We need a robot hand for our own manipulation experiments: a right hand with four fingers and a thumb, about twenty a year for our test cells. It has to wrap round things of up to 2 kg, press with 5 N at an outstretched fingertip, and go from open to a full fist in 4 s. We also want to turn an object in the fingers without putting it down. It should feel touch on every finger segment and on the palm, whatever the object is made of, and know all its joint angles the moment it's switched on. If somebody hits the stop button, it must keep its grip. People will bump it, so a 30 N knock on the pad side of a straight fingertip mustn't break anything.

It goes on arms with an ISO 9409-1-31.5-4-M5 flange. There's no hole through the flange, and nothing but the hand may sit on the arm. One cable reaches it: M12, A-coded, five-pole, wired to CiA 303-1, with CAN and 24 V at 2.5 A at most. Keep it under 320 mm from arm flange to fingertips, the palm under 160 mm wide, and the hand under 2 kg. Between experiments it lives on a stand on a table, and must stay upright there with 0.4 kg on the thumb. The labs are dry and clean.

Our own small precision shop builds it, with printing and laser cutting at hand. There's no money or time for moulds and dies at this number, and the smallest end mill they like to run is 2 mm.

The designer's answer:

I start with the loads. Two kilograms shared by five digits is 0.4 kg each, or 3.9 N on a fingertip pad. The outstretched fingertip needs 5 N, and the knock is six times that. The stop button matters as much as the forces: a grip that lives on motor current is lost when the 24 V goes.

**Where the motors go**

Tendons from motors behind the wrist would give slim fingers. But the hand as I lay it out already takes 290 mm from arm flange to fingertips, and a 41.5 mm motor behind it makes 331 mm, over the limit. So the fingers' motors go into the palm, under the finger each one drives.

To turn an object, the fingertips must move sideways. A side hinge at the knuckle would need a third drive where two already meet. I let the whole finger roll about its own length instead, 30° each way. With the base bent to 90°, the tip's pad lies 74 mm off the roll axis and sweeps 37 mm to each side. Each digit then has three motors, and the thumb uses the same module on a swivel with 100° of travel: sixteen driven axes, with one set of finger parts made five times over.

**Three motors in a 25 mm sleeve**

The three 10 mm gearmotors sit in a 22 mm carrier, which turns in two 17 x 23 x 4 bearings inside a 25 mm sleeve. Four sleeves at 34 mm pitch span 127 mm, and the palm comes out 137 mm wide. The fingers fan out, so their sleeves close up below: little and ring finger keep about 1.4 mm between them.

Bevel gears would bend the finger with less friction, but they run backwards without power. I use single-start worms, module 0.5 on a 5 mm pitch diameter, with a lead angle of 5.7°. I estimate that they hold themselves down to a friction of 0.07. The worms stand 6.5 mm apart behind the hinge, too close for two 10 mm motors, so a pair of equal 16-tooth spur gears steps each drive over to its motor.

One worm turns a wheel fixed in the proximal segment. The other turns a free wheel on the same shaft, whose 5.5 mm crank pulls a 46 mm link to the fingertip. This parallelogram splits the load: 5 N at the end of the finger asks 5 × 46 = 0.23 N m of the base drive and 5 × 44.5 = 0.22 N m of the tip drive. They are rated at 0.5 and 0.3 N m. The motor's 0.095 N m times 22 is 2.1 N m before losses; I expect 0.78 N m at a friction of 0.1 and 0.5 N m at 0.17.

The price is speed. The free wheel turns through the sum of both bends, so a full fist is 180° at 55°/s, or 3.3 s.

The knock settles the wheels' material. It puts 30 × 46 / 5.5 = 251 N on the base wheel's teeth, and I estimate 470 MPa at the root. Bronze would bend. Case-hardened 16MnCr5 bears about 860 MPa, so worms and wheels are both hardened steel, polished or phosphated, and run in with molybdenum disulphide grease. The link is 1 mm stainless sheet. At its shortest lever, 3.7 mm, it sees 363 N, which is 186 MPa across the eye. Annealed 304 yields at about 210 MPa, too close at a hole's edge, so the link needs work-hardened sheet, CP350 or harder.

For the roll, a 16-tooth pinion walks inside a 56-tooth ring. The bent finger needs 3.9 N × 74 mm = 0.29 N m, plus about 0.02 for its own weight; the drive is rated at 0.4.

**Thumb and frame**

The thumb's pad is about 138 mm from the swivel axis, so its share of the load asks 0.54 N m. A 16 mm gearmotor on a 40:1 worm gives 1 N m, and the rest carries the thumb's own weight. One C-shaped bracket holds both bearings of the swivel shaft and both of its worm, so their centre distance comes from one piece.

Four fingertips at 5 N put about 5 N m on the palm's foot. A bare 3 mm web would be too limp. Two ribs bring the depth to 17.75 mm, and a strip of that depth is some 200 times as stiff as the same strip at 3 mm. A clamp bar closes the four saddles over the sleeves.

**Making twenty a year**

Finger segments, knuckles and carriers are 7075, turned or milled. The segments are split down the middle, so a 2 mm cutter reaches their hollows. Ways of 1.6 mm would be enough for the ribbon but too narrow for that cutter, so they are 2.1 mm wide, and thicker silicone sleeves fill them. Frame, bracket and wrist are 6061. Gears are cut from bar, then hardened. Link, crank blank, rubber and foam are laser cut. Palm covers are printed nylon; the thumb's shells and the stand's dome are printed resin. None of it needs a mould.

**Touch, angles and wiring**

Each pad is an earthed skin of conductive rubber on 0.5 mm of foam, over a board with twelve electrodes. A push squeezes the foam, so the object's material doesn't matter. There are eleven finger pads and two palm pads; the upper palm pad leans back toward the fingers over a second board. Every driven joint has a magnet and a Hall sensor, so nothing has to be homed.

A flat flexible circuit loops behind both finger hinges. The lower loop is 47 mm long, enough for the full bend. Each module has its own controller board and one bus cable to the main board. The M12 plug sits on the back of the hand, since the arm flange is closed.

**Assembly and service**

Motors slide sideways into the carrier, then come bearings, sleeve and ring gear. The worm block goes on top, the wheels slide into mesh on a slant, and the segment halves close over them. Finished modules are clamped into frame and thumb housing, and the covers go on last, with screws from behind. The hand lifts out of its wrist flange after twelve set screws and one key screw. The adapter under the flange fits the arm and the stand alike. Changing a finger motor is slow: the finger must be stripped and the pinion warmed off its shaft.

**Check against the brief**

- 2 kg wrapped: met by torque, with the roll closest at 0.31 of 0.4 N m. Even sharing between the digits is to be tested.
- 5 N at a straight fingertip: met, 0.3 / 0.0445 = 6.7 N.
- Fist in 4 s: met, 3.3 s.
- Turning an object: to be tested. The tips don't bend back, so the pads don't come parallel on small things. Which sizes they can turn has still to be worked out from the pads' paths.
- Touch on every segment and the palm: fitted; its response is to be tested.
- Angles at switch-on: met, on all sixteen axes.
- Grip after a stop: not shown for bends and swivel: the worms need a friction of about 0.07, and greased steel can fall that low. If they creep in the test with grease, they need a smaller lead angle. Missed for the rolls. Only their gearheads' friction holds them, and a wide, heavy object may slip out. Before release, each roll motor needs a spring-applied brake that holds the drive's rated 0.4 N m at the finger without current; one no wider than the 10 mm motor has still to be found. It makes the sleeves longer, and the index finger's ends just above the thumb's swivel, so the palm must grow and the fan may have to shrink.
- 30 N knock: not shown. The wheels bear it on paper, but the link needs its harder sheet first; then to be tested. There is no overload clutch, as the knuckle has no room. A sideways knock on a bent finger goes into the small roll teeth, and 30 N there is too much, so the roll pinion must get a slipping clutch that gives way just above the drive's peak of 0.5 N m.
- Arm flange and plug: met, four M5 on 31.5 mm and a five-pole, A-coded M12. Nothing else on the arm: met, motors and boards are inside the hand. Supply: met as drawn, 2.1 of 2.5 A; releasing the roll brakes must fit in the rest.
- Length and palm width: met, 290 and 137 mm. The roll brakes and clutches together may lengthen the palm by 30 mm at most.
- Hand under 2 kg: my budget is 1.3 kg, and 2.47 kg with the stand. Adding up the pieces gives nearer 1.6 kg with flange and adapter, so it should hold; the roll brakes, clutches and larger palm have yet to be added to that sum. To be weighed.
- Upright with 0.4 kg on the thumb: met. The load hangs about 132 mm outside the foot's edge, 53 kg mm. The total weight gives 2.47 × 50.7 = 125 kg mm, less about 30 for the thumb's overhang. That takes a steel foot of over 1 kg in the dome. A push of about 3 N at the fingertips still tips it, so the foot has four M5 holes for a bench. People will bump it, so it is bolted down from under the table top before the hand goes on: four M5 screws, through holes on a 70 mm circle, reach 7 to 12 mm into the foot.
- No moulds or dies: met. End mills of 2 mm and up: met. The ribbon's ways are 2.1 mm wide, and the fingertips are plain, as a fine line round them would take a 0.4 mm cutter.

Two more limits stay. The wear life of the steel worm pairs is unproved: one module must run loaded, for a number of grasps still to be asked of the labs. And the motor bridges get hot if both bends are held at their current limit, so the controller switches those two motors off once their joints stand still, and lets the worms hold; the test with greased worms has yet to show that they do. The roll brakes and clutches aren't in the model yet, nor are the longer sleeves and the larger palm that they need.

design.py (build123d, millimetres) builds the pieces and their assembly, and ends with product, the parts list, where each made piece names the folder of its shop programs. Its other words: bodies: what moves as one, the first standing still; joins: how the copies of a body hold; joints: a tree, each at 0 in the pose drawn; loops: pins that close a linkage; couples: gears, screws, belts and cables; cables: drawn only; order: each copy with the way it comes from, and how far; show: about six seconds of the product at work; yearly: how many are made in a year; spec: the ratings, loads, sizes and flows of such a product; drives: what moves each axis; tools: tool points with their payload. Part 1 of 4:

FILE: design.py
"""Five-finger dexterous right hand on its display stand: five equal three-motor finger modules and a thumb swivel."""

import functools
import math
from collections import namedtuple

from build123d import *


# ---------------------------------------------------------------- finger module
# Module frame: z along the finger from the knuckle's underside, -y is the pad side, x along the hinges.
BASE_HINGE = 14.5
PROXIMAL_LENGTH = 46
TIP_HINGE = BASE_HINGE + PROXIMAL_LENGTH
TIP_LENGTH = 44.5
BARREL_R = 9  # half the finger's thickness
CORE_HALF = 9.25  # proximal segment, between the cheeks
CHEEK_IN = 9.5
HINGE_SHAFT_D, HINGE_SHAFT_L = 3, 24
HINGE_BUSH_D, HINGE_BUSH_L, HINGE_FLANGE_D, HINGE_FLANGE_T, HINGE_FLANGE_SEAT = 4.5, 1.8, 5.5, 0.5, 0.3  # the flange takes the side thrust
END_PLAY = 0.05

KNUCKLE_W, KNUCKLE_D, KNUCKLE_R = 26, 24, 9.5
DISC_TOP = 4
DISC_RELIEF = (-7.3, 0.7)  # from this y the disc falls away under the pad of the closed finger
BASE_STOP, BASE_STOP_L = (7, -7.2, 5.35), 5  # top of the pin that the proximal segment meets at 91 degrees
COLLAR_D, COLLAR_H = 23.5, 7
COLLAR_BACK = 6.8  # the worm block closes the collar behind this
CHEEK_EDGE_R = 1.5
VANE = (2, 3, 3.5)  # on the left half; the roll sensor is zeroed with a gauge against it
COLLAR_SCREW = (9.4, -4, -4)  # seat of the head

SLOT_LEFT, SLOT_RIGHT, SLOT_TOP = 3.8, 5.3, 7.6  # fork of the proximal segment
CROWN_HALF, CROWN_FROM, CROWN_TO = 13, 10.8, 36.5
BAND_HALF, BAND_DEPTH = 4.2, 0.4  # shallow track round the tip barrel
WALL_IN = 6.9  # inner face of the left side wall
ROOM_R, ROOM_FROM = 7.2, 9.2  # hollow of the proximal segment
PROXIMAL_SCREWS = [(4.4, 15), (4.4, 32)]
PROXIMAL_DOWEL = (5.6, PROXIMAL_LENGTH)
KEEPER_AT, KEEPER_L, KEEPER_GAP = (-4.4, 31), 16, 0.15  # a pin whose end keeps the link in its plane
OIL_HOLE = (-4.5, 33)
SET_SCREW_X = -6.8
SIGHT_WINDOW = (6.4, PROXIMAL_LENGTH - 6.6, PROXIMAL_LENGTH - 2.4)  # from this x, between these heights, in both edges of the right shell
SIGHT_DEPTHS = (4, 2.4)  # from the pad side and from the back

RIBBON_CORES, FLEX_D = 4, 0.6
TIP_LOOP_Y, BASE_LOOP_Y = 20, 26  # the lower loop holds all the slack of a full bend, 47 mm, and none is stored inside the finger
RIBBON_WAY, RIBBON_SQUEEZE, RIBBON_SLEEVE_L = (3.2, 2.1), 0.1, 3  # each loop ends in silicone sleeves, pressed flat in these ways, which a 2 mm cutter can mill
LOW_WAY_Y, LOW_WAY_Z, TOP_WAY_Z = (1.6, 4), ROOM_FROM + RIBBON_WAY[1] / 2, 36.5  # in the proximal segment
LOOP_NOTCH_TOP = 11.8  # the lower loop swings in a notch behind its sleeve
FLEX_GROOVE_HALF = 2.2  # under the nail plate
FLEX_T = 0.3  # branches to the sensors
BUS_D, PAD_LEAD_D, MOTOR_LEAD_D, MOTOR_LEAD_PITCH = 1.8, 1, 0.4, 0.8

TIP_HALF, TIP_BACK, TIP_ROOT = 12.25, -3.5, 10.6
TIP_NECK, TIP_NECK_R = 14.5, 6  # where the cheek runs into the plate
TIP_SCREW_Y, TIP_SCREWS = -6.1, (12.7, 40.5)
TIP_SET_SCREW_X = -10.9
NAIL_W, NAIL_L, NAIL_T, NAIL_AT = 18, 25, 1, 28.5

# Each pad is an earthed skin of conductive rubber on a microcellular foam, over twelve electrodes. A push squeezes the foam, a quarter at 40 kPa,
# and so raises the capacitance of the electrodes under it
PAD_W, PAD_L, PAD_T, FOAM_T = 19, 31, 1, 0.5
SKIN_T = PAD_T - FOAM_T
PAD_CONTACT_X, PAD_CONTACT_D = 7, 2  # beside the digitiser, conductive glue in a hole of the foam earths the skin
PAD_TOP_CUT, PAD_FOOT_CUT = (4.5, 5), (3, 3.3)  # scalloped corners, across and along
PAD_RIM, PAD_RECESS = 0.4, 0.5
TOUCH_BOARD_T = 0.8
TOUCH_WINDOW = (11, 17)  # room for the digitiser behind each pad
PROXIMAL_PAD_AT, TIP_PAD_AT, HOUSING_PAD_AT = 24.2, 27.8, -27

# Worm drives: single start, lead angle 5.7 degrees
# They lock themselves down to a friction of 0.07. Worms and wheels are case-hardened steel, as bronze teeth this small would not bear a knock on the finger;
# they slide at 0.05 m/s, and are run in with a molybdenum disulphide grease.
WORM_MODULE, WORM_PD, WHEEL_TEETH, WHEEL_BACKLASH = 0.5, 5, 22, 0.04
WORM_X, WORM_Y = 3.25, (WORM_PD + WORM_MODULE * WHEEL_TEETH) / 2
WORM_HALF, WORM_NECK_D, WORM_NECK_FOOT = 3, 2.8, DISC_TOP + 0.3
WORM_PIVOT_D, THRUST_T = 1.2, 0.8  # each end of a worm is a small pivot on hardened strip, which takes its thrust with little friction
THRUST_PLATE_D, THRUST_DISC_D = 18.8, 4.8
WORM_BUSH, WORM_TOP_SEAT = (2, 5, 2), BASE_HINGE + 3.8  # ISO 2795, over the thread
LINED_BUSH = (2, 3.5, 3)  # ISO 3547, steel lined with PTFE; next to the pinion of each worm and of the roll motor
WHEEL_W, WHEEL_HUB_D, SQUARE = 3.5, 6, 4.5
WHEEL_OUT = WORM_X + WHEEL_W / 2
THROAT_OVERSIZE = 4  # of the throat, over the worm's pitch diameter; it keeps the corners of the teeth off the worm, and lets the grease in
ROOT_GASH, GASH_FLARE = (6, 0.52), 4.5  # the cutter's way down to the root of each gap, from either side of its middle; it leaves 2.8 of each flank's width to bear
WHEEL_SWING = 0.5  # a throated wheel comes in this far from its worm, and slides into mesh on a slant
FIXED_HUB_L = 3
CRANK_R, CRANK_ANGLE, CRANK_T, CRANK_HUB_R = 5.5, 42, 1.5, 4
WHEEL_BOSS_D, WHEEL_BOSS_X = 4.6, WHEEL_OUT + CRANK_T + END_PLAY  # takes the free wheel's side thrust
LINK_T, LINK_W, LINK_X, EYE_R, LINK_PIN_D = 1, 2.4, WHEEL_BOSS_X, 2, 2
LINK_PIN_L, LINK_PIN_END = 22, 11.1  # it crosses the barrel, from one cheek of the fingertip to the other
LINK_WALL, LINK_ROOM_R = LINK_X + LINK_T + 0.1, CRANK_R + EYE_R + 0.2
CRANK_PIN = (-CRANK_R * math.sin(math.radians(CRANK_ANGLE)), CRANK_R * math.cos(math.radians(CRANK_ANGLE)))
PRESS = 0.02
SLIP = 0.02  # over a dowel that a part comes off, or round a bonded seat
RUNNING = 0.03

# Each driven joint has a magnet and a 3D Hall sensor, which reads its angle as soon as the power is on
RING_MAGNET, DISC_MAGNET, PIN_MAGNET, HALL_SENSOR = (10, 15, 2), (4, 2), (2, 2), (2.9, 2.8, 1.2)
BASE_SENSOR = (-5.4, -1)  # on the floor of the proximal hollow, beside the left wall
BASE_MAGNET_R, BASE_MAGNET_ANGLE = 5.5, 140  # in the knuckle's left cheek, clear of the steel wheels; its sensor passes it at half the bend
TIP_MAGNET_R, TIP_MAGNET_ANGLE = 4.5, -105  # in the left cheek; it passes its sensor at half the bend
ROLL_SENSOR = (-6, 0.2)  # on the module board, under a magnet in the carrier's foot
SWIVEL_SENSOR_Z = 18.5  # on the bracket's front, below a ring magnet in the hub's foot, which lies far from the fingers' roll sensors

GUARD_HALF, GUARD_R, GUARD_IN_R, WEB_HALF = 3.5, 7.1, 6.4, WORM_X - WHEEL_W / 2 - END_PLAY
BRACKET_FOOT, BRACKET_FRONT, BRACKET_BACK, BRACKET_TOE = 3.2, -4.6, 4.2, -7.2
BRACKET_HEAD = (6.75, 4.8, 11.9, WORM_TOP_SEAT - BASE_HINGE)  # half width, front, back, underside over the hinge
HOOD_FRONT, HOOD_FOOT, HOOD_ROOM_D, HOOD_EDGE_R = BARREL_R + 0.2, DISC_TOP + END_PLAY, 6.3, 1.5  # closes the knuckle's back over both worms
BRACKET_SCREWS, BRACKET_SCREW_SEAT = (0.8, -3), -2.5
BRACKET_DOWEL = (2, -1)  # two of them set the worms' centre distance
BLOCK_HALF, BLOCK_FRONT, BLOCK_R = 8.7, -5.6, 12.1
BLOCK_SCREW = (5.5, -3.5, 1)  # seat of the head
BLOCK_DOWEL = (2.6, -0.9)
KNUCKLE_DOWELS, KNUCKLE_DOWEL_L, CHEEK_DOWEL_X = [(3.3, 1.85), (-8.6, 0.5)], 8, 3
GEAR_ROOM_R, GEAR_ROOM_TOP, PINION_ROOM_R = 10.8, -4, 2.95
CHANNEL_Z = HOOD_FOOT - RIBBON_WAY[1] / 2  # the ribbon is laid in an open channel of the block, which the hood closes
WELL_Y, WELL_D, WELL_BOSS_D = 4.3, 3, 4  # its tail drops past the pinions through a straight hole

# Spur stage and roll gear
SPUR_MODULE, PINION_TEETH, RING_TEETH, PINION_W, SPUR_BACKLASH = 0.3, 16, 56, 2.5, 0.05
PINION_Z = 0.2 - COLLAR_H
SHAFT_FLAT = 0.75  # each pinion has a D bore, and is bonded on a shaft with a flat
BEND_MOTOR_X = 5.1
BEND_MOTOR_Y = WORM_Y - math.sqrt((SPUR_MODULE * PINION_TEETH) ** 2 - (BEND_MOTOR_X - WORM_X) ** 2)
ROLL_MOTOR_Y = -SPUR_MODULE * (RING_TEETH - PINION_TEETH) / 2
MOTOR_D, MOTOR_SHAFT, MOTOR_BOSS_D, MOTOR_SCREW_R = 10, (2, 10), 4, 3.5
BEND_MOTOR_L, ROLL_MOTOR_L = (16.5, 25), (20, 17)  # gearhead and motor: three stages on the long motor, four on the short one
MOTOR_SCREW_HEAD, MOTOR_SCREW_GRIP, BEND_SCREW_L, ROLL_SCREW_L = (2.4, 0.5), 2.5, 6, 8  # JCIS 10-70; a larger head would meet the roll bearing
PINION_BEARING = (2, 5, 1.5)  # 682, in the worm block; it carries each bending motor's shaft just beyond the pinion

# Carrier and sleeve
ROLL_BEARING = (17, 23, 4)  # 6703ZZ
CARRIER_D, CARRIER_PLATE, CAGE_L, ROLL_PLAY = 22, 4.7, sum(BEND_MOTOR_L) + 0.3, 0.15
CARRIER_TOP = -COLLAR_H - THRUST_T
CAGE_TOP = CARRIER_TOP - CARRIER_PLATE
CAGE_FOOT = CAGE_TOP - CAGE_L
CARRIER_FOOT = CAGE_FOOT - ROLL_PLAY - ROLL_BEARING[2]
CAGE_BACK, CAGE_SLOT_HALF, CAGE_RELIEF_R = -2.35, 5.15, 1.6
TOP_BEARING_Z, LOW_BEARING_Z = CARRIER_TOP - ROLL_BEARING[2], CARRIER_FOOT
FLEX_SLOT, FLEX_BACK, FLEX_RUN_Y = (2.9, 3), 7.7, 7.1  # width and front of the ribbon's slot in the top, its back, and where the ribbon runs down behind the motors
FOOT_WINDOW_HALF = 4.3  # the ribbon's tail and the motors' plug pass here, and their slack lies in it
ROLL_PINION_Z = CARRIER_FOOT - 0.2 - PINION_W
ROLL_FACE = ROLL_PINION_Z + MOTOR_SHAFT[1]
ROLL_BOSS_NOTCH = (2.3, 1.2)  # half width and depth
RING_H = 3
RING_RIM_R, RING_RELIEF = 10.6, 0.3  # only its rim touches the board and the bearing
RING_FOOT = LOW_BEARING_Z - RING_H
RING_SCREW_Z = RING_FOOT + RING_H / 2
MODULE_BOARD_D, MODULE_BOARD_T, MODULE_SCREW_R = 22.6, 1, 10.1
SLEEVE_D, SLEEVE_LIP_D = 25, 21.4
SLEEVE_TOP, SLEEVE_FOOT = -COLLAR_H - 2 * ROLL_PLAY, RING_FOOT - MODULE_BOARD_T
MODULE_BUS_PLUG, RIBBON_SOCKET, MOTOR_SOCKET = (4, -4), (-1.2, 5), (5.1, 1.4)
SLEEVE_SCREW_Z = -34
STOP_ANGLE, STOP_Z, STOP_SEAT_R, STOP_SLOT = -28, -17, 10.8, (15.7, 3.4)  # the head of a screw in the carrier runs in a slot of the sleeve
ROLL_RANGE, BEND_RANGE, SWIVEL_RANGE = 30, 90, 100

# ---------------------------------------------------------------- palm
FINGER_PITCH, MIDDLE_X, ROOT_Z = 34, 16, 243
FINGER_SPLAY = (-12, -5, 0, 5)  # little finger to index
PLATE_Z, PALM_Z = 92, 100
PLATE_FOOT = (114, 43, 8)
SKIN_ROWS = [(100, 59.5, 24), (115, 61, 24), (130, 62.5, 24), (145, 64, 24), (160, 65.5, 24), (175, 67, 24), (190, 68, 24),
             (205, 68.5, 24), (220, 68.5, 23.2), (235, 67.5, 19.2), (250, 66, 15.2)]  # height, half width, half depth
SKIN_R, COVER_WALL, COVER_FACE = 9, 2.2, 3
RIM = [(-72, 234.3), (14, 243.3), (72, 235)]
SEAM_Z, SEAM_GAP, SIDE_GAP = 147, 1.2, 0.4
UPPER_PARTING = [(-17, SEAM_Z), (-14, 185), (-4, 215), (4, 252)]
LOWER_PARTING = -16
RECESS_X, RECESS_FOOT, RECESS_TOP, RECESS_BACK, RECESS_R = 11.2, 122.5, 163.5, 18.2, 3
LINER_WALL = 1.6
LINER_SCREWS = [(-8.5, 130), (-8.5, 156)]
PALM_PAD_Y = -24.4
UPPER_PAD = [(-53, 231.5, 4), (14, 238.3, 30), (55.3, 230.5, 4), (53, 175, 4), (1.5, 175, 16), (-1.5, 151.2, 4), (-51, 151.2, 5), (-53, 191, 100)]  # x, z, radius
LOWER_PAD = [(-50, 142, 4), (-1, 142, 3), (2.8, 104.5, 2.5), (-50, 104.5, 4)]
PAD_BEND_Z, PAD_BEND_R, PAD_BEND = 215.4, 12, 15  # the upper pad leans back toward the fingers, over a board of its own
UPPER_TOUCH, LOWER_TOUCH = (-22, 188), (-24, 123)  # middles of the palm digitisers
PALM_WINDOW, PALM_PLUG_DROP = (22, 22), 7
PLUG_H, SENSOR_PLUG_H = 4, 3  # where a lead leaves its upright plug: JST SH, and JST SUR on the 3.3 V leads
TOP_TOUCH, TOP_WINDOW, TOP_PLUG_X = (0, 8.5), (-21, 6.5, 12), -10  # on the leaning board: its digitiser; left, right and height of the window; its plug
CHAIN_PLUG = (-4, 7.2)  # from the upper digitiser, the socket that feeds the leaning board

# Frame
FRAME_FRONT, WEB_FRONT, FRAME_BACK = 0.25, 15, 18
BAND_FOOT, BAND_TOP, BAND_HALF_W, CLAMP_FRONT = 200, 218, 65, -15
FOOT_X, FOOT_TOP = (-56, -19), 110
EDGE_KNEE, EDGE_RIB_T = (-61.5, 155), 3.5  # a rib along the left edge takes the grip's moment from the band down to the foot
MIDDLE_RIB_X, MIDDLE_RIB_FOOT = (0.2, 3.2), 160  # another, between two sleeves, takes it to the spine
INLET_AT, INLET_BOSS, INLET_BOSS_Y = (-29.5, 119), 21, 13
SPINE_X, SPINE_FOOT, SPINE_TOP = (3, 9.5), 121, 173.5
FRAME_WINDOWS = [(-29, 149, 28, 32), (-42, 186, 24, 18), (-14, 186, 22, 18), (13, 189.5, 14, 11)]  # x, z, width, height
CLAMP_SCREW_X, CLAMP_SCREW_Z = (-62, -30.6, 0.3, 31.7, 62.4), 214
FOOT_SCREWS = [(-47, 5), (-36, 13), (-25, 5)]
SPINE_SCREWS = (138, 168)
BAND_POSTS = [(-60.5, 204), (31.3, 204)]
UPPER_POSTS, LOWER_POSTS = [(-57, 158)], [(-44, 114), (-2, 134)]
POST_D, COVER_SCREW_SEAT = 7, 21.3
MAIN_BOARD_AT, MAIN_BOARD, MAIN_BOARD_Y, MAIN_BOARD_HOLES = (-29, 149), (45, 50, 1.6), 9, (38, 43)
MAIN_PLUGS = {"little": (-12, 20), "ring": (-4, 20), "middle": (4, 20), "index": (12, 20), "thumb": (17, 13), "upper pad": (-17, 13), "lower pad": (-17, -14),
              "swivel": (16, -14), "swivel sensor": (-17, -8), "supply": (0, -20)}  # on the main board
PLATE_POCKETS = [(-36, -10.5, 36, 17), (22, 0, 16, 38), (-3, 17, 26, 6), (46.5, -5.5, 14, 26)]
PLATE_POCKET_H, PLATE_SCREW_SEAT = 5.5, 96.2

# Inlet of 24 V and CAN on the back of the hand: M12 A-coded panel plug with five pins, IEC 61076-2-101, wired to CiA 303-1
INLET_THREAD, INLET_HEX, INLET_NOSE, INLET_MOUTH = (16, 6.5), (19, 5), (12, 12), (8.3, 9.5)  # across, along; the nose has the M12 x 1 thread for the cordset's nut
INLET_PIN_D, INLET_PIN_L, INLET_PIN_CIRCLE = 1, 6, 5

# ---------------------------------------------------------------- thumb
SWIVEL_X, SWIVEL_Y, BALL_Z = 45.5, -4.5, 140
THUMB_ROOT, THUMB_RISE = (130, SWIVEL_Y, 171), 47.5
NECK_Z, NECK_DROOP, NECK_W, NECK_H, NECK_R = 142.8, 6.5, 20, 16.5, 3.5
NECK_JOINT, NECK_END, NECK_BLEND = 22, 50, 2
NECK_SCREWS, NECK_SCREW_DROP = (25.6, 32.7), 1.5
TONGUE_W, TONGUE_TOP, TONGUE_FOOT = 8, -5, 5.5
HOUSING_D, HOUSING_TOP, HOUSING_END, HOUSING_END_WALL = 27, -3, -67, 1.2
HOUSING_SHOULDER = (9, -9.5, 4)  # x, y, radius
BALL_ROWS = [(-22, 3.5, 6.5, 1.5), (-21.3, 0.5, 9, 4.3), (-19.3, -3.3, 11.2, 7.5), (-16, -8, 13, 10.7), (-11.5, -12.5, 14.6, 13.6), (-6, -15.6, 15.8, 15.7),
             (0, -16.7, 16.3, 16.5), (5.5, -15.6, 15.6, 15.6), (10, -13, 14, 13.3), (13, -9.7, 11.3, 10.5), (14.8, -6, 8, 7)]  # x, z0, z1, half depth
BALL_WALL = 1.6
BALL_SCREWS, EAR_SCREW = [(-6.6, 3.2), (6.6, 1.4)], (-15.8, 5.6)
BALL_SCREW_SEAT, EAR_SCREW_SEAT = 13, 7.5
HUB_T, POST_OD, HUB_FOOT, HUB_TOP, HUB_POST_H = 12, 18.5, -17, 23, 6
# A cross screw, tapped through the shaft, draws it against the hub and holds 3 N m without play; in a knock it bears in both of the hub's walls
HUB_SCREW_D, HUB_SCREW_HOLE, HUB_SCREW_Z = 3, 3.2, -6

# Swivel drive, heights over the base plate
SWIVEL_MODULE, SWIVEL_WORM_PD, SWIVEL_TEETH, SWIVEL_THROAT_OVERSIZE = 0.5, 6, 40, 2
SWIVEL_WORM_Y, SWIVEL_WORM_Z = (SWIVEL_WORM_PD + SWIVEL_MODULE * SWIVEL_TEETH) / 2, 10
SWIVEL_WORM_HALF, SWIVEL_WHEEL_W, SWIVEL_SHAFT_D = 4.3, 4, 8
SWIVEL_BEARING, SWIVEL_END_BUSH = (6, 13, 5), (3, 6, 4)  # 686, on the shaft and at the worm's foot; ISO 2795
SWIVEL_LOW_SEAT, SWIVEL_TOP_SEAT, SWIVEL_ARM_TOP = 15.5, 65.5, SPINE_TOP - PALM_Z
CASE_X, CASE_Y, CASE_H = (-14.5, 10.5), (-13.5, 23.5), 20.5
ARM_Y, BEAM_FOOT = (-10, FRAME_FRONT - SWIVEL_Y), 13
END_BUSH_X, WORM_SET_SCREW_X = 5.5, -8
CASE_SCREWS = [(-9.5, -10.5), (5.5, 19.8), (sum(SPINE_X) / 2 - SWIVEL_X, -6)]
MOTOR_PLATE_T, MOTOR_PLATE_SCREWS = 3, [(20.5, 2.8), (20.5, 17.2)]
SWIVEL_MOTOR_D, SWIVEL_MOTOR_L, SWIVEL_MOTOR_SHAFT, SWIVEL_MOTOR_BOSS_D, SWIVEL_MOTOR_SCREW_R = 16, (19, 26), (3, 10.5), 7, 6.5
SWIVEL_STOP_Z, SWIVEL_STOP_D, SWIVEL_SHAFT_TOP = 72, 2.5, 75

# ---------------------------------------------------------------- wrist and stand
WRIST_D, WRIST_FOOT, WRIST_TOP = 40, 79.5, 93
SPIGOT_D, SPIGOT_L, WRIST_BORE, WRIST_DECK, WRIST_SCREW_R, VENT_D = 30, 10, 25.6, 4, 9.8, 10.2
WRIST_KEY = (3, 5, 2)  # thread, length and dog of the screw that clocks the hand in its flange
FLANGE_D, FLANGE_FOOT, FLANGE_TOP, FLANGE_BOSS_D, FLANGE_RIM, FLANGE_FLOOR = 55, 64.5, 72.5, 37.5, 2, 67.5
RIB_ANGLE, RIB_T, FLANGE_SCREW_R = 18, 1.5, 22.1
WRIST_SET_SCREWS, WRIST_SET_Z, WRIST_KEY_ANGLE = 12, 75.5, -105
ADAPTER_D, ADAPTER_BORE, ADAPTER_PILOT_END, ADAPTER_FOOT, ADAPTER_TOP = 52, 12, 56, 59, 65.5
ISO_CIRCLE, ISO_PILOT, ISO_PIN = 31.5, 20, 5  # tool side of ISO 9409-1-31.5-4-M5
STAND_PROFILE = [(50.7, 0), (50, 15), (47.5, 30), (41.5, 44), (33.5, 53.5), (30, 57)]
STAND_LIP, STAND_WALL, STAND_DECK = (29, 61), 3, 50
STAND_BASE_D, STAND_BASE_H, STAND_BOLT_R = 94, 20, 35  # a steel foot in the dome keeps the loaded hand upright, and bolts it to a bench

# ---------------------------------------------------------------- places
FINGERS = [Pos(MIDDLE_X + (i - 2) * FINGER_PITCH, 0, ROOT_Z) * Rot(0, splay, 0) for i, splay in enumerate(FINGER_SPLAY)]
THUMB = Pos(THUMB_ROOT) * Rot(0, 90 - THUMB_RISE, 0) * Rot(0, 0, -90)
MODULES = [*FINGERS, THUMB]
DIGITS = ["little", "ring", "middle", "index", "thumb"]
NECK = Pos(SWIVEL_X, SWIVEL_Y, NECK_Z) * Rot(0, 90 + NECK_DROOP, 0) * Rot(0, 0, -90)
BALL = Pos(SWIVEL_X, SWIVEL_Y, BALL_Z)
SWIVEL = Pos(SWIVEL_X, SWIVEL_Y, PALM_Z)
NECK_ON_HOUSING, NECK_ON_BALL, HOUSING_ON_BALL = THUMB.inverse() * NECK, BALL.inverse() * NECK, BALL.inverse() * THUMB
BEND_MOTOR_TURN = math.degrees(math.atan2(BEND_MOTOR_Y, BEND_MOTOR_X))
MOTOR_PLACES = [Pos(-BEND_MOTOR_X, BEND_MOTOR_Y, CAGE_TOP) * Rot(0, 0, 180 - BEND_MOTOR_TURN), Pos(BEND_MOTOR_X, BEND_MOTOR_Y, CAGE_TOP) * Rot(0, 0, BEND_MOTOR_TURN),
                Pos(0, ROLL_MOTOR_Y, ROLL_FACE) * Rot(0, 0, -90) * Rot(180, 0, 0)]  # base, tip, roll; +x points outward

X, Y, Z = Vector(1, 0, 0), Vector(0, 1, 0), Vector(0, 0, 1)
SIDES = (-1, 1)
FROM_BASE = (Align.CENTER, Align.CENTER, Align.MIN)


def point(place, *at):
    return (place * Pos(*at)).position


def heading(place, way):
    return (place * Pos(way)).position - place.position


def polar(radius, angle):
    return radius * math.cos(math.radians(angle)), radius * math.sin(math.radians(angle))


def facing(at, way):
    """A place whose +z points along way."""
    return Location(Plane(origin=at, z_dir=way))


def front(y):
    """The plane at y, sketched in x and z as seen from the pad side; it extrudes toward -y."""
    return Plane.XZ.offset(-y)


# ---------------------------------------------------------------- holes
PITCH = {1.6: 0.35, 2: 0.4, 2.5: 0.45, 3: 0.5, 5: 0.8, 16: 1.5}
CAP_HEAD = {1.6: (3, 1.5), 2: (3.8, 1.5), 2.5: (4.5, 2), 3: (5.5, 2.5)}  # diameter, key
SUNK_HEAD = {1.6: (3, 0.9), 2: (4.48, 1.3), 5: (11.2, 3)}
SET_KEY = {1.6: 0.7, 2: 0.9, 2.5: 1.3, 3: 1.5}

# kind: drill, flat (flat bottom), ream (H7, flat bottom), tap, sink (90 degrees); lead: chamfer at the mouth
Bore = namedtuple("Bore", "kind at way d depth through lead", defaults=(False, 0))


def radial(kind, radius, angle, z, d, depth, through=False):
    return Bore(kind, (*polar(radius, angle), z), Vector(*polar(-1, angle)), d, depth, through)


def tap_drill(bore):
    """Diameter and depth of the hole under a thread."""
    return round(bore.d - PITCH[bore.d], 2), bore.depth + (0 if bore.through else 2 * PITCH[bore.d])


def bore_solid(bore):
    r, depth = bore.d / 2, bore.depth
    if bore.kind == "sink":
        side = [(r, 0), (r, depth), (0, depth + r)] if depth else [(r, 0), (0, r)]
    else:
        side = [(r + bore.lead, 0), (r, bore.lead), (r, depth)] if bore.lead else [(r, 0), (r, depth)]
        if bore.kind == "tap" and not bore.through:
            core, depth = tap_drill(bore)
            r = core / 2
            side += [(r, bore.depth), (r, depth)]
        side.append((0, depth + (0.6 * r if bore.kind in ("drill", "tap") and not bore.through else 0)))
    return facing(bore.at, bore.way) * Solid.revolve(Face(Wire.make_polygon([(0, 0, 0), *((x, 0, z) for x, z in side)])), 360, Axis.Z)


def drill(bores):
    """Cuts the holes into the part that is being built."""
    for bore in bores:
        add(bore_solid(bore), mode=Mode.SUBTRACT)


# ---------------------------------------------------------------- shared outlines
def turned(profile):
    """A solid of revolution about z through (radius, z) corners."""
    with BuildPart() as body:
        with BuildSketch(Plane.XZ):
            Polygon(*profile, align=None)
        revolve(axis=Axis.Z)
    return body.part


def rounded_outline(corners):
    """A polygon through (x, y, radius) corners."""
    with BuildSketch() as outline:
        with BuildLine():
            Polyline(*(c[:2] for c in corners), close=True)
        make_face()
        for x, y, radius in corners:
            if radius:
                fillet(outline.vertices().sort_by_distance((x, y, 0))[0], radius)
    face = outline.face()
    return Sketch([face if face.normal_at().Z > 0 else -face])


def window(x0, x1, y0, y1, radius=0):
    return rounded_outline([(x0, y0, radius), (x1, y0, radius), (x1, y1, radius), (x0, y1, radius)])


def grown(outline, by):
    with BuildSketch() as larger:
        add(outline)
        offset(amount=by)
    return larger.sketch


def tooth_half_angle(module, teeth, backlash, radius):
    """Of an involute tooth of 20 degrees."""
    pitch = module * teeth / 2
    base = pitch * math.cos(math.radians(20))
    involute = lambda r: math.sqrt(r * r - base * base) / base - math.acos(base / r)
    return math.degrees((math.pi * module / 2 - backlash) / (2 * pitch) + involute(pitch) - involute(max(radius, base)))


def gear_outline(module, teeth, backlash, addendum=1.0, dedendum=1.25):
    """Spur teeth, the first on +x."""
    pitch = module * teeth / 2
    base, tip, root = pitch * math.cos(math.radians(20)), pitch + addendum * module, pitch - dedendum * module
    half = functools.partial(tooth_half_angle, module, teeth, backlash)
    flank = (max(base, root), pitch, tip)
    with BuildSketch() as outline:
        with BuildLine():
            for k in range(teeth):
                middle, step = 360 * k / teeth, 360 / teeth
                for side in SIDES:
                    ThreePointArc(*(polar(r, middle + side * half(r)) for r in flank))
                    if root < base:
                        Line(polar(root, middle + side * half(root)), polar(base, middle + side * half(root)))
                ThreePointArc(polar(tip, middle - half(tip)), polar(tip, middle), polar(tip, middle + half(tip)))
                ThreePointArc(polar(root, middle + half(root)), polar(root, middle + step / 2), polar(root, middle + step - half(root)))
        make_face()
    return outline.sketch


@functools.cache
def worm_wheel_teeth(module, teeth, worm_pd, width, oversize):
    """Right-hand throated teeth about z = 0: each gap is an arc round the worm, so that the flanks bear along a line across the face."""
    pitch, lean = module * teeth / 2, math.degrees(math.atan(module / (worm_pd - module)))
    flank = [(pitch - 1.25 * module, module / 2), *(polar(r, 180 / teeth - tooth_half_angle(module, teeth, WHEEL_BACKLASH, r)) for r in (pitch + (0.45 * k - 0.6) * module for k in range(5)))]
    radius, reach = (worm_pd + oversize) / 2, width / 2 + module
    rise = radius - math.sqrt(radius ** 2 - reach ** 2)
    with BuildPart() as gap:
        with BuildSketch(Plane((rise, 0, -reach))) as section:
            with BuildLine():
                Polyline((flank[0][0], 0), *flank[:2])
                Spline(*flank[1:])
                Line(flank[-1], (flank[-1][0], 0))
                mirror(about=Plane.XZ)
            make_face()
        with BuildLine(Plane.XZ) as throat:
            ThreePointArc((rise, -reach), (0, 0), (rise, reach))
        sweep(section.sketch, path=throat.line, normal=Z)
    with BuildPart() as gash:
        with BuildSketch():
            Polygon(*((x, side * (ROOT_GASH[1] / 2 + x * math.tan(math.radians(GASH_FLARE)))) for x, side in ((-1, -1), (2, -1), (2, 1), (-1, 1))), align=None)
        extrude(amount=ROOT_GASH[0], both=True)
        with Locations((ROOT_GASH[0] / 2, 0, 0)):
            Cylinder(ROOT_GASH[0] / 2, width, rotation=(90, 0, 0), mode=Mode.INTERSECT)
    with BuildPart() as wheel:
        Cylinder(pitch + module, width)
        with PolarLocations(0, teeth, start_angle=180 / teeth):
            add(gap.part, rotation=(-lean, 0, 0), mode=Mode.SUBTRACT)
        with PolarLocations(pitch - 1.2 * module, teeth, start_angle=180 / teeth):
            add(gash.part, mode=Mode.SUBTRACT)
    return wheel.part


def worm_groove(module, worm_pd):
    """Root radius, width at the root and lead of a worm's groove."""
    lead = math.pi * module
    return worm_pd / 2 - 1.25 * module, lead / 2 + 0.05 * module - 2.5 * module * math.tan(math.radians(20)), lead


def worm_turns(module, worm_pd, half_length):
    """Single turns of the right-hand groove, which passes +x at z = 0."""
    root, width, lead = worm_groove(module, worm_pd)
    rise = 2.4 * module
    flare = width / 2 + rise * math.tan(math.radians(20))
    with BuildPart() as turn:
        with BuildLine() as path:
            Helix(lead, lead, root)
        with BuildSketch(Plane.XZ):
            Polygon((root, -width / 2), (root + rise, -flare), (root + rise, flare), (root, width / 2), align=None)
        sweep(path=path.line, is_frenet=True)
    count = math.ceil((half_length + flare) / lead)
    return [Pos(0, 0, k * lead) * turn.part for k in range(-count, count)]


@functools.cache
def finger_pad_outline(by=0.0):
    w, l = PAD_W / 2, PAD_L / 2
    with BuildSketch() as outline:
        with BuildLine():
            Line((0, -l), (w - PAD_FOOT_CUT[0], -l))
            SagittaArc((w - PAD_FOOT_CUT[0], -l), (w, PAD_FOOT_CUT[1] - l), 0.45)
            Line((w, PAD_FOOT_CUT[1] - l), (w, l - PAD_TOP_CUT[1]))
            SagittaArc((w, l - PAD_TOP_CUT[1]), (w - PAD_TOP_CUT[0], l), 0.6)
            Line((w - PAD_TOP_CUT[0], l), (0, l))
            mirror(about=Plane.YZ)
        make_face()
        fillet([v for v in outline.vertices() if abs(v.X) > 1], 1)
        if by:
            offset(amount=by)
    return outline.sketch


def touch_window(at):
    return window(-TOUCH_WINDOW[0] / 2, TOUCH_WINDOW[0] / 2, at - TOUCH_WINDOW[1] / 2, at + TOUCH_WINDOW[1] / 2)


# ---------------------------------------------------------------- knuckle
def hinge_bush_profile():
    """The flange's face is on z = 0. The bore is reamed again once the bush is pressed in."""
    bore, r = (HINGE_SHAFT_D + RUNNING) / 2, (HINGE_BUSH_D + PRESS) / 2
    return [(bore, 0), (HINGE_FLANGE_D / 2, 0), (HINGE_FLANGE_D / 2, HINGE_FLANGE_T), (r, HINGE_FLANGE_T), (r, HINGE_BUSH_L - 0.2), (r - 0.15, HINGE_BUSH_L), (bore, HINGE_BUSH_L)]


def make_hinge_bush():
    return turned(hinge_bush_profile())


def hinge_bush_seat(at, way, depth, through=False):
    return [Bore("flat", at, way, HINGE_FLANGE_D + 0.1, HINGE_FLANGE_SEAT), Bore("ream", at, way, HINGE_BUSH_D, depth, through)]


BASE_MAGNET_SEAT = Vector(-CHEEK_IN, *polar(BASE_MAGNET_R, BASE_MAGNET_ANGLE)) + BASE_HINGE * Z


def knuckle_bores(side):
    x, y, z = COLLAR_SCREW
    return [*hinge_bush_seat((side * CHEEK_IN, 0, BASE_HINGE), side * X, HINGE_SHAFT_L / 2 + 0.3 - CHEEK_IN),
            *[Bore("ream", (*BASE_STOP[:2], DISC_TOP), -Z, 2 - PRESS, DISC_TOP + BASE_STOP_L - BASE_STOP[2])] * (side > 0),
            *[Bore("flat", tuple(BASE_MAGNET_SEAT), -X, DISC_MAGNET[0] + 0.05, DISC_MAGNET[1])] * (side < 0),
            Bore("ream", (side * BLOCK_HALF, *KNUCKLE_DOWELS[0]), side * X, 2 + SLIP, 2.8, lead=0.3),
            Bore("ream", (0, *KNUCKLE_DOWELS[1]), side * X, 2 + SLIP * (side > 0), 4.5, lead=0.3),
            Bore("flat", (side * COLLAR_D / 2, y, z), -side * X, 3.2, COLLAR_D / 2 - x),
            Bore("drill", (side * x, y, z), -side * X, 1.7, x - BLOCK_HALF, True)]


def knuckle_half(side):
    """Collar, disc and cheek of one side; the worm block stands between the two."""
    with BuildPart() as half:
        with BuildSketch():
            RectangleRounded(KNUCKLE_W, KNUCKLE_D, KNUCKLE_R)
        extrude(amount=BASE_HINGE + BARREL_R)
        with BuildSketch(Plane.YZ):
            with Locations((0, BASE_HINGE)):
                Circle(BARREL_R)
            Rectangle(2 * BARREL_R, BASE_HINGE, align=(Align.CENTER, Align.MIN))
            add(window(-KNUCKLE_D / 2, BARREL_R, 0, DISC_TOP))
        extrude(amount=KNUCKLE_W, both=True, mode=Mode.INTERSECT)
        with BuildSketch(Plane.XY.offset(DISC_TOP)):
            Rectangle(2 * CHEEK_IN, 2 * KNUCKLE_D)
        extrude(amount=2 * BASE_HINGE, mode=Mode.SUBTRACT)
        with BuildSketch(Plane.YZ):
            Polygon((DISC_RELIEF[0], DISC_TOP), (-KNUCKLE_D / 2, DISC_TOP), (-KNUCKLE_D / 2, DISC_TOP - DISC_RELIEF[1]), align=None)
        extrude(amount=CHEEK_IN, both=True, mode=Mode.SUBTRACT)
        with BuildSketch():
            Circle(COLLAR_D / 2)
            split(bisect_by=Plane.XZ.offset(-COLLAR_BACK))
        extrude(amount=-COLLAR_H)
        extrude(Pos(0, 0, DISC_TOP) * window(-BLOCK_HALF, BLOCK_HALF, BLOCK_FRONT, KNUCKLE_D), -DISC_TOP - COLLAR_H, mode=Mode.SUBTRACT)
        split(bisect_by=Plane.YZ, keep=Keep.TOP if side > 0 else Keep.BOTTOM)
        with BuildSketch(Plane.XY.offset(BASE_HINGE)):  # round the top of the cheek
            with Locations((side * KNUCKLE_W / 2, BARREL_R)):
                Rectangle(2 * CHEEK_EDGE_R, 2 * CHEEK_EDGE_R)
            with Locations((side * (KNUCKLE_W / 2 - CHEEK_EDGE_R), BARREL_R - CHEEK_EDGE_R)):
                Circle(CHEEK_EDGE_R, mode=Mode.SUBTRACT)
        revolve(axis=Axis((0, 0, BASE_HINGE), X), revolution_arc=180, mode=Mode.SUBTRACT)
        if side < 0:
            with Locations((-KNUCKLE_W / 2 - VANE[0] / 2, 0, 0)):
                Box(*VANE, align=FROM_BASE)
        drill(knuckle_bores(side))
    return half.part


def make_knuckle_left():
    return knuckle_half(-1)


def make_knuckle_right():
    return knuckle_half(1)


WORM_BLOCK_BORES = [
    *(Bore("ream", (s * WORM_X, WORM_Y, GEAR_ROOM_TOP), Z, *LINED_BUSH[1:]) for s in SIDES),
    *(Bore("drill", (s * WORM_X, WORM_Y, DISC_TOP), -Z, 2.3, DISC_TOP - GEAR_ROOM_TOP - LINED_BUSH[2], True) for s in SIDES),
    *(Bore("ream", (s * BEND_MOTOR_X, BEND_MOTOR_Y, GEAR_ROOM_TOP), Z, *PINION_BEARING[1:], lead=0.15) for s in SIDES),
    *(Bore("flat", (s * BEND_MOTOR_X, BEND_MOTOR_Y, GEAR_ROOM_TOP), Z, 3.8, PINION_BEARING[2] + 0.5) for s in SIDES),
    *(Bore("ream", (s * BRACKET_DOWEL[0], BRACKET_DOWEL[1], BRACKET_FOOT), -Z, 2, 2.5, lead=0.2) for s in SIDES),
    Bore("drill", (0, WELL_Y, -COLLAR_H), Z, WELL_D, COLLAR_H + CHANNEL_Z, True, 0.15),
    *(Bore("flat", (s * BLOCK_SCREW[0], BLOCK_SCREW[1], DISC_TOP), -Z, 3.2, DISC_TOP - BLOCK_SCREW[2]) for s in SIDES),
    *(Bore("drill", (s * BLOCK_SCREW[0], BLOCK_SCREW[1], -COLLAR_H), Z, 1.7, COLLAR_H + DISC_TOP, True) for s in SIDES),
    *(Bore("ream", (s * BLOCK_DOWEL[0], BLOCK_DOWEL[1], -COLLAR_H), Z, 2 + SLIP, 3, lead=0.2) for s in SIDES),
    *(Bore("flat", (0, y, -COLLAR_H), Z, 3.2, BRACKET_SCREW_SEAT + COLLAR_H) for y in BRACKET_SCREWS),
    *(Bore("drill", (0, y, BRACKET_SCREW_SEAT), Z, 1.7, BRACKET_FOOT - BRACKET_SCREW_SEAT, True) for y in BRACKET_SCREWS),
    *(Bore("ream", (s * BLOCK_HALF, *KNUCKLE_DOWELS[0]), -s * X, 2, BLOCK_HALF - CHEEK_DOWEL_X) for s in SIDES),
    *(Bore("tap", (s * BLOCK_HALF, *COLLAR_SCREW[1:]), -s * X, 1.6, 3.3) for s in SIDES)]


def make_worm_block():
    """Lower bushes of both worms and bearings of both motor shafts, over the spur stage"""
    lobe_x, boss_r = BLOCK_DOWEL[0] + 1.55, WELL_BOSS_D / 2
    island = [(lobe_x, BLOCK_FRONT, 0), (lobe_x, BLOCK_DOWEL[1] + 1, 1.5), (boss_r, BLOCK_DOWEL[1] + 2.1, 1.55), (boss_r, WELL_Y, 0)]  # round the dowels and the ribbon's hole
    with BuildPart() as block:
        with BuildSketch(Plane.XY.offset(-COLLAR_H)):
            Circle(BLOCK_R)
            add(window(-BLOCK_HALF, BLOCK_HALF, BLOCK_FRONT, COLLAR_D, 1.3), mode=Mode.INTERSECT)
        extrude(amount=COLLAR_H + DISC_TOP)
        with BuildSketch(Plane.XY.offset(-COLLAR_H)):
            Circle(GEAR_ROOM_R)
            add(window(-COLLAR_D, COLLAR_D, -COLLAR_D, BLOCK_DOWEL[1] - 1), mode=Mode.SUBTRACT)
            add(rounded_outline([(s * x, y, r) for s in SIDES for x, y, r in island[::s]]), mode=Mode.SUBTRACT)
            with Locations((0, WELL_Y)):
                Circle(boss_r, mode=Mode.SUBTRACT)
            with Locations(*((s * WORM_X, WORM_Y) for s in SIDES)):
                Circle(PINION_ROOM_R)
        extrude(amount=GEAR_ROOM_TOP + COLLAR_H, mode=Mode.SUBTRACT)
        extrude(Pos(0, 0, BRACKET_FOOT) * window(-GUARD_HALF - 0.1, GUARD_HALF + 0.1, -COLLAR_D, BRACKET_BACK + 1.8, 1.6), DISC_TOP, mode=Mode.SUBTRACT)
        with BuildSketch(Plane.XY.offset(HOOD_FOOT - RIBBON_WAY[1])):  # channel of the ribbon
            SlotCenterPoint((0, BLOCK_R), (0, WELL_Y), RIBBON_WAY[0])
        extrude(amount=DISC_TOP, mode=Mode.SUBTRACT)
        drill(WORM_BLOCK_BORES)
    return block.part


WORM_BRACKET_BORES = [
    *(Bore("ream", (s * WORM_X, WORM_Y, WORM_TOP_SEAT), Z, WORM_BUSH[1], WORM_BUSH[2] + THRUST_T) for s in SIDES),
    *(Bore("ream", (s * BRACKET_DOWEL[0], BRACKET_DOWEL[1], BRACKET_FOOT), Z, 2 + SLIP, 3, lead=0.15) for s in SIDES),
    *(Bore("tap", (0, y, BRACKET_FOOT), Z, 1.6, 4.9) for y in BRACKET_SCREWS),
    Bore("drill", (WEB_HALF, 0, BASE_HINGE), -X, HINGE_SHAFT_D + 0.3, 2 * WEB_HALF, True)]

def make_worm_bracket():
    """Guard over both worm wheels; behind it the worms' upper bushes, and the hood over the worms."""
    head_half, head_front, head_back, head_foot = BRACKET_HEAD
    top, toe_top = BASE_HINGE + GUARD_R, DISC_TOP + 1
    with BuildPart() as bracket:
        extrude(Plane.YZ * rounded_outline([(head_front, top, 0), (head_front, WORM_TOP_SEAT, 0), (HOOD_FRONT, WORM_TOP_SEAT, 0), (HOOD_FRONT, HOOD_FOOT, 0), (head_back, HOOD_FOOT, 0),
                                            (head_back, top, HOOD_EDGE_R)]), head_half, both=True)
        extrude(window(-head_half, head_half, head_front, head_back, 2.5), top, mode=Mode.INTERSECT)
        with BuildSketch():
            with Locations(*((s * WORM_X, WORM_Y) for s in SIDES)):
                Circle(HOOD_ROOM_D / 2)
        extrude(amount=WORM_TOP_SEAT, mode=Mode.SUBTRACT)
        extrude(Pos(0, 0, top) * window(-GUARD_HALF, GUARD_HALF, 0, head_front + 1), head_foot - GUARD_R)
        with BuildSketch(Plane.YZ) as side:
            with Locations((0, BASE_HINGE)):
                Circle(GUARD_R)
            add(window(BRACKET_BACK, 2 * GUARD_R, 0, top + 1), mode=Mode.SUBTRACT)
            add(window(BRACKET_FRONT, BRACKET_BACK, BRACKET_FOOT, BASE_HINGE))
            add(window(0, BRACKET_BACK, BASE_HINGE, top))
            add(window(BRACKET_TOE, 0, DISC_TOP + END_PLAY, toe_top))
            fillet([v for v in side.vertices() if abs(v.X - BRACKET_FRONT) < 0.01 and v.Y > toe_top - 0.01], 2.1)
        extrude(amount=GUARD_HALF, both=True)
        for s in SIDES:  # room for a wheel on each side of the web
            with BuildSketch(Plane.YZ.offset(s * WEB_HALF)):
                with Locations((-WHEEL_SWING / 2, BASE_HINGE)):
                    Circle(GUARD_IN_R)
            extrude(amount=s * head_half, mode=Mode.SUBTRACT)
        drill(WORM_BRACKET_BORES)
    return bracket.part


def flex_slot():
    return window(-FLEX_SLOT[0] / 2, FLEX_SLOT[0] / 2, FLEX_SLOT[1], FLEX_BACK, 1.05)


def thrust_plate_outline():
    with BuildSketch() as outline:
        Circle(THRUST_PLATE_D / 2)
        add(flex_slot(), mode=Mode.SUBTRACT)
        for (x, y), d in (((BEND_MOTOR_X, BEND_MOTOR_Y), 2.6), (BLOCK_DOWEL, 2.3), (BLOCK_SCREW[:2], 2)):
            with Locations(*((s * x, y) for s in SIDES)):
                Circle(d / 2, mode=Mode.SUBTRACT)
    return outline.sketch


def make_thrust_plate():
    """Under both worms, whose grip it passes to the roll bearing's inner ring; it also shuts the gear room"""
    with BuildPart() as plate:
        extrude(thrust_plate_outline(), THRUST_T, dir=Z)
    return plate.part


def make_thrust_disc():
    """Over each worm, behind its bush"""
    with BuildPart() as disc:
        Cylinder(THRUST_DISC_D / 2, THRUST_T, align=FROM_BASE)
    return disc.part


# ---------------------------------------------------------------- proximal segment, about the base hinge
def side_wall(side):
    """Its inner face."""
    return LINK_WALL if side > 0 else WALL_IN


def proximal_bores(side):
    bores = [Bore("ream", (side * CORE_HALF, 0, 0), -side * X, HINGE_SHAFT_D + (SLIP if side < 0 else -PRESS), CORE_HALF - WHEEL_BOSS_X, True),
             *hinge_bush_seat((side * CORE_HALF, 0, PROXIMAL_LENGTH), -side * X, CORE_HALF - side_wall(side), True),
             Bore("ream", (0, *PROXIMAL_DOWEL), side * X, 2 + SLIP * (side > 0), 4.5, lead=0.3)]
    if side > 0:
        return bores + [*(Bore("tap", (0, y, z), X, 2, 5) for y, z in PROXIMAL_SCREWS), Bore("drill", (LINK_WALL, *OIL_HOLE), X, 1.5, CROWN_HALF - LINK_WALL, True)]
    return bores + [*(Bore("flat", (-CROWN_HALF, y, z), X, 4.1, CROWN_HALF - 6) for y, z in PROXIMAL_SCREWS), *(Bore("drill", (0, y, z), -X, 2.2, 6, True) for y, z in PROXIMAL_SCREWS),
                    Bore("ream", (-WALL_IN, *KEEPER_AT), -X, 2 + SLIP, KEEPER_L + KEEPER_GAP - LINK_X - WALL_IN, lead=0.2),
                    Bore("tap", (SET_SCREW_X, -BARREL_R, 0), Y, 2, BARREL_R - SQUARE / 2, True, 0.2)]


def proximal_half(side):
    worm_foot, wall, low_screw = -WORM_HALF - 0.7, side_wall(side), PROXIMAL_SCREWS[0][1]
    pin_arc = Edge.make_circle(CRANK_R, start_angle=91 + CRANK_ANGLE, end_angle=89 + CRANK_ANGLE + BEND_RANGE)
    with BuildPart() as half:
        with BuildSketch(Plane.YZ):
            SlotCenterPoint((0, PROXIMAL_LENGTH / 2), (0, 0), 2 * BARREL_R)
        extrude(amount=side * CORE_HALF)
        with BuildSketch(Plane.XY.offset(CROWN_FROM)):
            with BuildLine():
                crown = ThreePointArc((side * CORE_HALF, -BARREL_R), (side * CROWN_HALF, 0), (side * CORE_HALF, BARREL_R))
                Line(crown @ 1, crown @ 0)
            make_face()
        extrude(amount=CROWN_TO - CROWN_FROM, dir=Z)
        extrude(Plane.YZ * window(-2 * BARREL_R, 2 * BARREL_R, -2 * BARREL_R, SLOT_TOP), SLOT_RIGHT if side > 0 else -SLOT_LEFT, mode=Mode.SUBTRACT)
        with BuildSketch(Plane.YZ):  # track round the barrel
            add(window(-2 * BARREL_R, 2 * BARREL_R, PROXIMAL_LENGTH - 2.2, PROXIMAL_LENGTH + 2 * BARREL_R))
            with Locations((0, PROXIMAL_LENGTH)):
                Circle(BARREL_R - BAND_DEPTH, mode=Mode.SUBTRACT)
            add(window(BAND_DEPTH - BARREL_R, BARREL_R - BAND_DEPTH, 0, PROXIMAL_LENGTH), mode=Mode.SUBTRACT)
        extrude(amount=side * BAND_HALF, mode=Mode.SUBTRACT)
        with BuildSketch(Plane.YZ) as relief:  # for the worm and its bush through the whole bend
            add(rounded_outline([(worm_foot, -2 * BARREL_R, 0), (2 * BARREL_R, -2 * BARREL_R, 0), (2 * BARREL_R, SLOT_TOP, 0), (3.2, SLOT_TOP, 1.1), (3.2, 0, 0), (worm_foot, 0, 0)]))
            if side > 0:  # ways of the crank and the link
                Circle(LINK_ROOM_R)
                add(window(-CRANK_R - LINK_W / 2 - 0.3, -1.2, 0, ROOM_FROM + 3))
            else:
                Circle(4.2, mode=Mode.SUBTRACT)
                fillet(relief.vertices().sort_by_distance((worm_foot, worm_foot, 0))[0], 1.1)
        extrude(amount=side * wall, mode=Mode.SUBTRACT)
        with BuildSketch(Plane.YZ) as hollow:
            add(rounded_outline([(-ROOM_R, ROOM_FROM, 1.6), (LOW_WAY_Y[0], ROOM_FROM, 1.1), (LOW_WAY_Y[0], low_screw, 0), (ROOM_R, low_screw, 0), (ROOM_R, PROXIMAL_LENGTH, 0), (-ROOM_R, PROXIMAL_LENGTH, 0)]))
            with Locations((0, PROXIMAL_LENGTH)):
                Circle(ROOM_R)
                if side > 0:  # way of the link's eye
                    SlotArc(pin_arc, 2 * (LINK_ROOM_R - CRANK_R))
            for y, z in PROXIMAL_SCREWS:
                SlotCenterPoint((BARREL_R, z), (y, z), 5.6, mode=Mode.SUBTRACT)
            with Locations(PROXIMAL_DOWEL):
                Circle(2.2, mode=Mode.SUBTRACT)
            for s in SIDES:
                fillet(hollow.vertices().sort_by_distance((ROOM_R, PROXIMAL_LENGTH + s * 1.6, 0))[0], 1.1)
        extrude(amount=side * wall, mode=Mode.SUBTRACT)
        with BuildSketch(Plane.YZ):  # the link pin meets the ends of this arc one degree beyond each end of the tip's range
            with Locations((0, PROXIMAL_LENGTH)):
                SlotArc(pin_arc, LINK_PIN_D + 0.4)
        extrude(amount=side * CORE_HALF, mode=Mode.SUBTRACT)
        extrude(Plane.YZ * window(-5.2, 4, PROXIMAL_SCREWS[0][1] + 3.5, PROXIMAL_SCREWS[1][1] - 3.5, 2.1), side * (CROWN_HALF - 2.5), mode=Mode.SUBTRACT)
        with BuildSketch(Plane.YZ):  # ways of the ribbon's sleeves, and the notch of its lower loop
            for z in (LOW_WAY_Z, TOP_WAY_Z):
                with Locations((0, z)):
                    Rectangle(2 * BARREL_R, RIBBON_WAY[1], align=(Align.MIN, Align.CENTER))
            add(window(LOW_WAY_Y[1], 2 * BARREL_R, 0, LOOP_NOTCH_TOP, 1.1))
        extrude(amount=side * RIBBON_WAY[0] / 2, mode=Mode.SUBTRACT)
        extrude(front(-BARREL_R) * Pos(0, PROXIMAL_PAD_AT) * finger_pad_outline(PAD_RIM + 0.1), -PAD_RECESS, mode=Mode.SUBTRACT)
        extrude(front(-BARREL_R) * touch_window(PROXIMAL_PAD_AT), ROOM_R - BARREL_R, mode=Mode.SUBTRACT)
        if side < 0:  # room of the fixed wheel and of the worm's neck, seat of the wheel's square hub, and the sight pocket over it
            with BuildSketch(Plane.YZ):
                Circle(GUARD_IN_R)
                add(window(-BARREL_R, 0, -BARREL_R, -WHEEL_OUT))
                add(window(0, BARREL_R, 0, SLOT_TOP, 1.1))
            extrude(amount=-WHEEL_OUT, mode=Mode.SUBTRACT)
            extrude(Plane.YZ * window(-SQUARE / 2, SQUARE / 2, -3.3, 3.3, 1.1), -WHEEL_OUT - FIXED_HUB_L, mode=Mode.SUBTRACT)
            extrude(front(-BARREL_R) * window(-8.4, -5.8, 3.6, SLOT_TOP, 1.1), -3, mode=Mode.SUBTRACT)
        else:  # the free wheel's boss, and the sight windows on the link's eye
            with BuildSketch(Plane.YZ.offset(WHEEL_BOSS_X)):
                Circle(WHEEL_BOSS_D / 2)
            extrude(amount=LINK_WALL - WHEEL_BOSS_X)
            for edge, depth in zip(SIDES, SIGHT_DEPTHS):
                extrude(front(edge * BARREL_R) * window(SIGHT_WINDOW[0], CROWN_HALF, *SIGHT_WINDOW[1:], 1.1), edge * depth, mode=Mode.SUBTRACT)
        drill(proximal_bores(side))
    return half.part


def make_proximal_left():
    return proximal_half(-1)


def make_proximal_right():
    return proximal_half(1)


# ---------------------------------------------------------------- fingertip, about the tip hinge
TIP_BLIND = TIP_HALF - 0.5


def fingertip_bores(side):
    bores = [Bore("ream", (side * CHEEK_IN, 0, 0), side * X, HINGE_SHAFT_D + (SLIP if side < 0 else -PRESS), (TIP_HALF if side < 0 else TIP_BLIND) - CHEEK_IN, side < 0),
             Bore("ream", (side * CHEEK_IN, *CRANK_PIN), side * X, LINK_PIN_D + SLIP * (side < 0), LINK_PIN_END - CHEEK_IN, lead=0.1)]
    if side > 0:
        return bores + [Bore("tap", (0, TIP_SCREW_Y, TIP_SCREWS[0]), X, 1.6, TIP_HALF, True), Bore("tap", (0, TIP_SCREW_Y, TIP_SCREWS[1]), X, 1.6, 4.2)]
    return bores + [*(Bore("flat", (-TIP_HALF, TIP_SCREW_Y, z), X, 3.2, TIP_HALF - 6.5) for z in TIP_SCREWS),
                    *(Bore("drill", (0, TIP_SCREW_Y, z), -X, 1.7, 6.5, True) for z in TIP_SCREWS),
                    Bore("flat", (-CHEEK_IN, *polar(TIP_MAGNET_R, TIP_MAGNET_ANGLE)), -X, PIN_MAGNET[0] + 0.05, PIN_MAGNET[1]),
                    Bore("tap", (TIP_SET_SCREW_X, -BARREL_R, 0), Y, 1.6, BARREL_R - 1, True)]


@functools.cache
def fingertip_outline():
    reach = math.hypot(TIP_BACK, TIP_NECK)
    tangent = polar(BARREL_R, math.degrees(math.atan2(TIP_NECK, TIP_BACK) - math.acos(BARREL_R / reach)))
    with BuildSketch() as outline:
        with BuildLine():
            Polyline(tangent, (TIP_BACK, TIP_NECK), (TIP_BACK, TIP_LENGTH), (-BARREL_R, TIP_LENGTH), (-BARREL_R, 0))
            ThreePointArc((-BARREL_R, 0), (0, -BARREL_R), tangent)
        make_face()
        fillet(outline.vertices().sort_by_distance((TIP_BACK, TIP_NECK, 0))[0], TIP_NECK_R)
    return outline.sketch


def fingertip_half(side):
    with BuildPart() as half:
        extrude(Plane.YZ * fingertip_outline(), TIP_HALF, dir=side * X)
        outer = half.faces().sort_by(Axis.X)[-1 if side > 0 else 0]
        fillet([e for e in outer.edges() if e.center().Z < TIP_LENGTH - 0.01], CHEEK_EDGE_R)
        with BuildSketch(Plane.YZ):
            Rectangle(4 * BARREL_R, 4 * TIP_LENGTH)
            add(window(-BARREL_R, TIP_BACK, TIP_ROOT, TIP_LENGTH), mode=Mode.SUBTRACT)
        extrude(amount=side * CHEEK_IN, mode=Mode.SUBTRACT)
        extrude(front(-BARREL_R) * Pos(0, TIP_PAD_AT) * finger_pad_outline(PAD_RIM + 0.1), -PAD_RECESS, mode=Mode.SUBTRACT)
        extrude(front(-BARREL_R) * touch_window(TIP_PAD_AT), -BARREL_R, mode=Mode.SUBTRACT)
        extrude(front(TIP_BACK) * window(-FLEX_GROOVE_HALF, FLEX_GROOVE_HALF, TIP_ROOT, TIP_PAD_AT), FLEX_D + 0.2, mode=Mode.SUBTRACT)  # way of the ribbon
        drill(fingertip_bores(side))
    return half.part


def make_fingertip_left():
    return fingertip_half(-1)


def make_fingertip_right():
    return fingertip_half(1)


def make_nail_plate():
    with BuildPart() as plate:
        with BuildSketch():
            RectangleRounded(NAIL_W, NAIL_L, 3)
        extrude(amount=NAIL_T)
    return plate.part


def make_finger_pad():
    with BuildPart() as pad:
        extrude(finger_pad_outline(), SKIN_T, dir=Z)
    return pad.part


def foam_outline(outline, contact):
    with BuildSketch() as foam:
        add(outline)
        with Locations(contact):
            Circle(PAD_CONTACT_D / 2, mode=Mode.SUBTRACT)
    return foam.sketch


def finger_foam_outline():
    return foam_outline(finger_pad_outline(), (PAD_CONTACT_X, 0))


def make_finger_foam():
    with BuildPart() as foam:
        extrude(finger_foam_outline(), FOAM_T, dir=Z)
    return foam.part


def make_touch_board():
    """Twelve electrodes under the foam, their digitiser on the inner side; its edge is the pad's light rim."""
    with BuildPart() as board:
        extrude(finger_pad_outline(PAD_RIM), TOUCH_BOARD_T, dir=Z)
    return board.part


# ---------------------------------------------------------------- bending drive
def worm_profile():
    """About the middle of the thread."""
    pivot, journal, neck, tip, root = WORM_PIVOT_D / 2, (WORM_BUSH[0] - SLIP) / 2, WORM_NECK_D / 2, WORM_PD / 2 + WORM_MODULE, WORM_PD / 2 - 1.25 * WORM_MODULE - 0.1
    foot, low, end = -COLLAR_H - BASE_HINGE, WORM_NECK_FOOT - BASE_HINGE, WORM_TOP_SEAT + WORM_BUSH[2] - END_PLAY - BASE_HINGE
    return [(0, foot), (pivot, foot), (journal, foot + 0.4), (journal, low), (neck, low), (neck, -WORM_HALF), (root, -WORM_HALF),
            (tip, 0.6 - WORM_HALF), (tip, WORM_HALF - 0.6), (root, WORM_HALF), (journal, WORM_HALF), (journal, end - 0.4), (pivot, end), (0, end)]
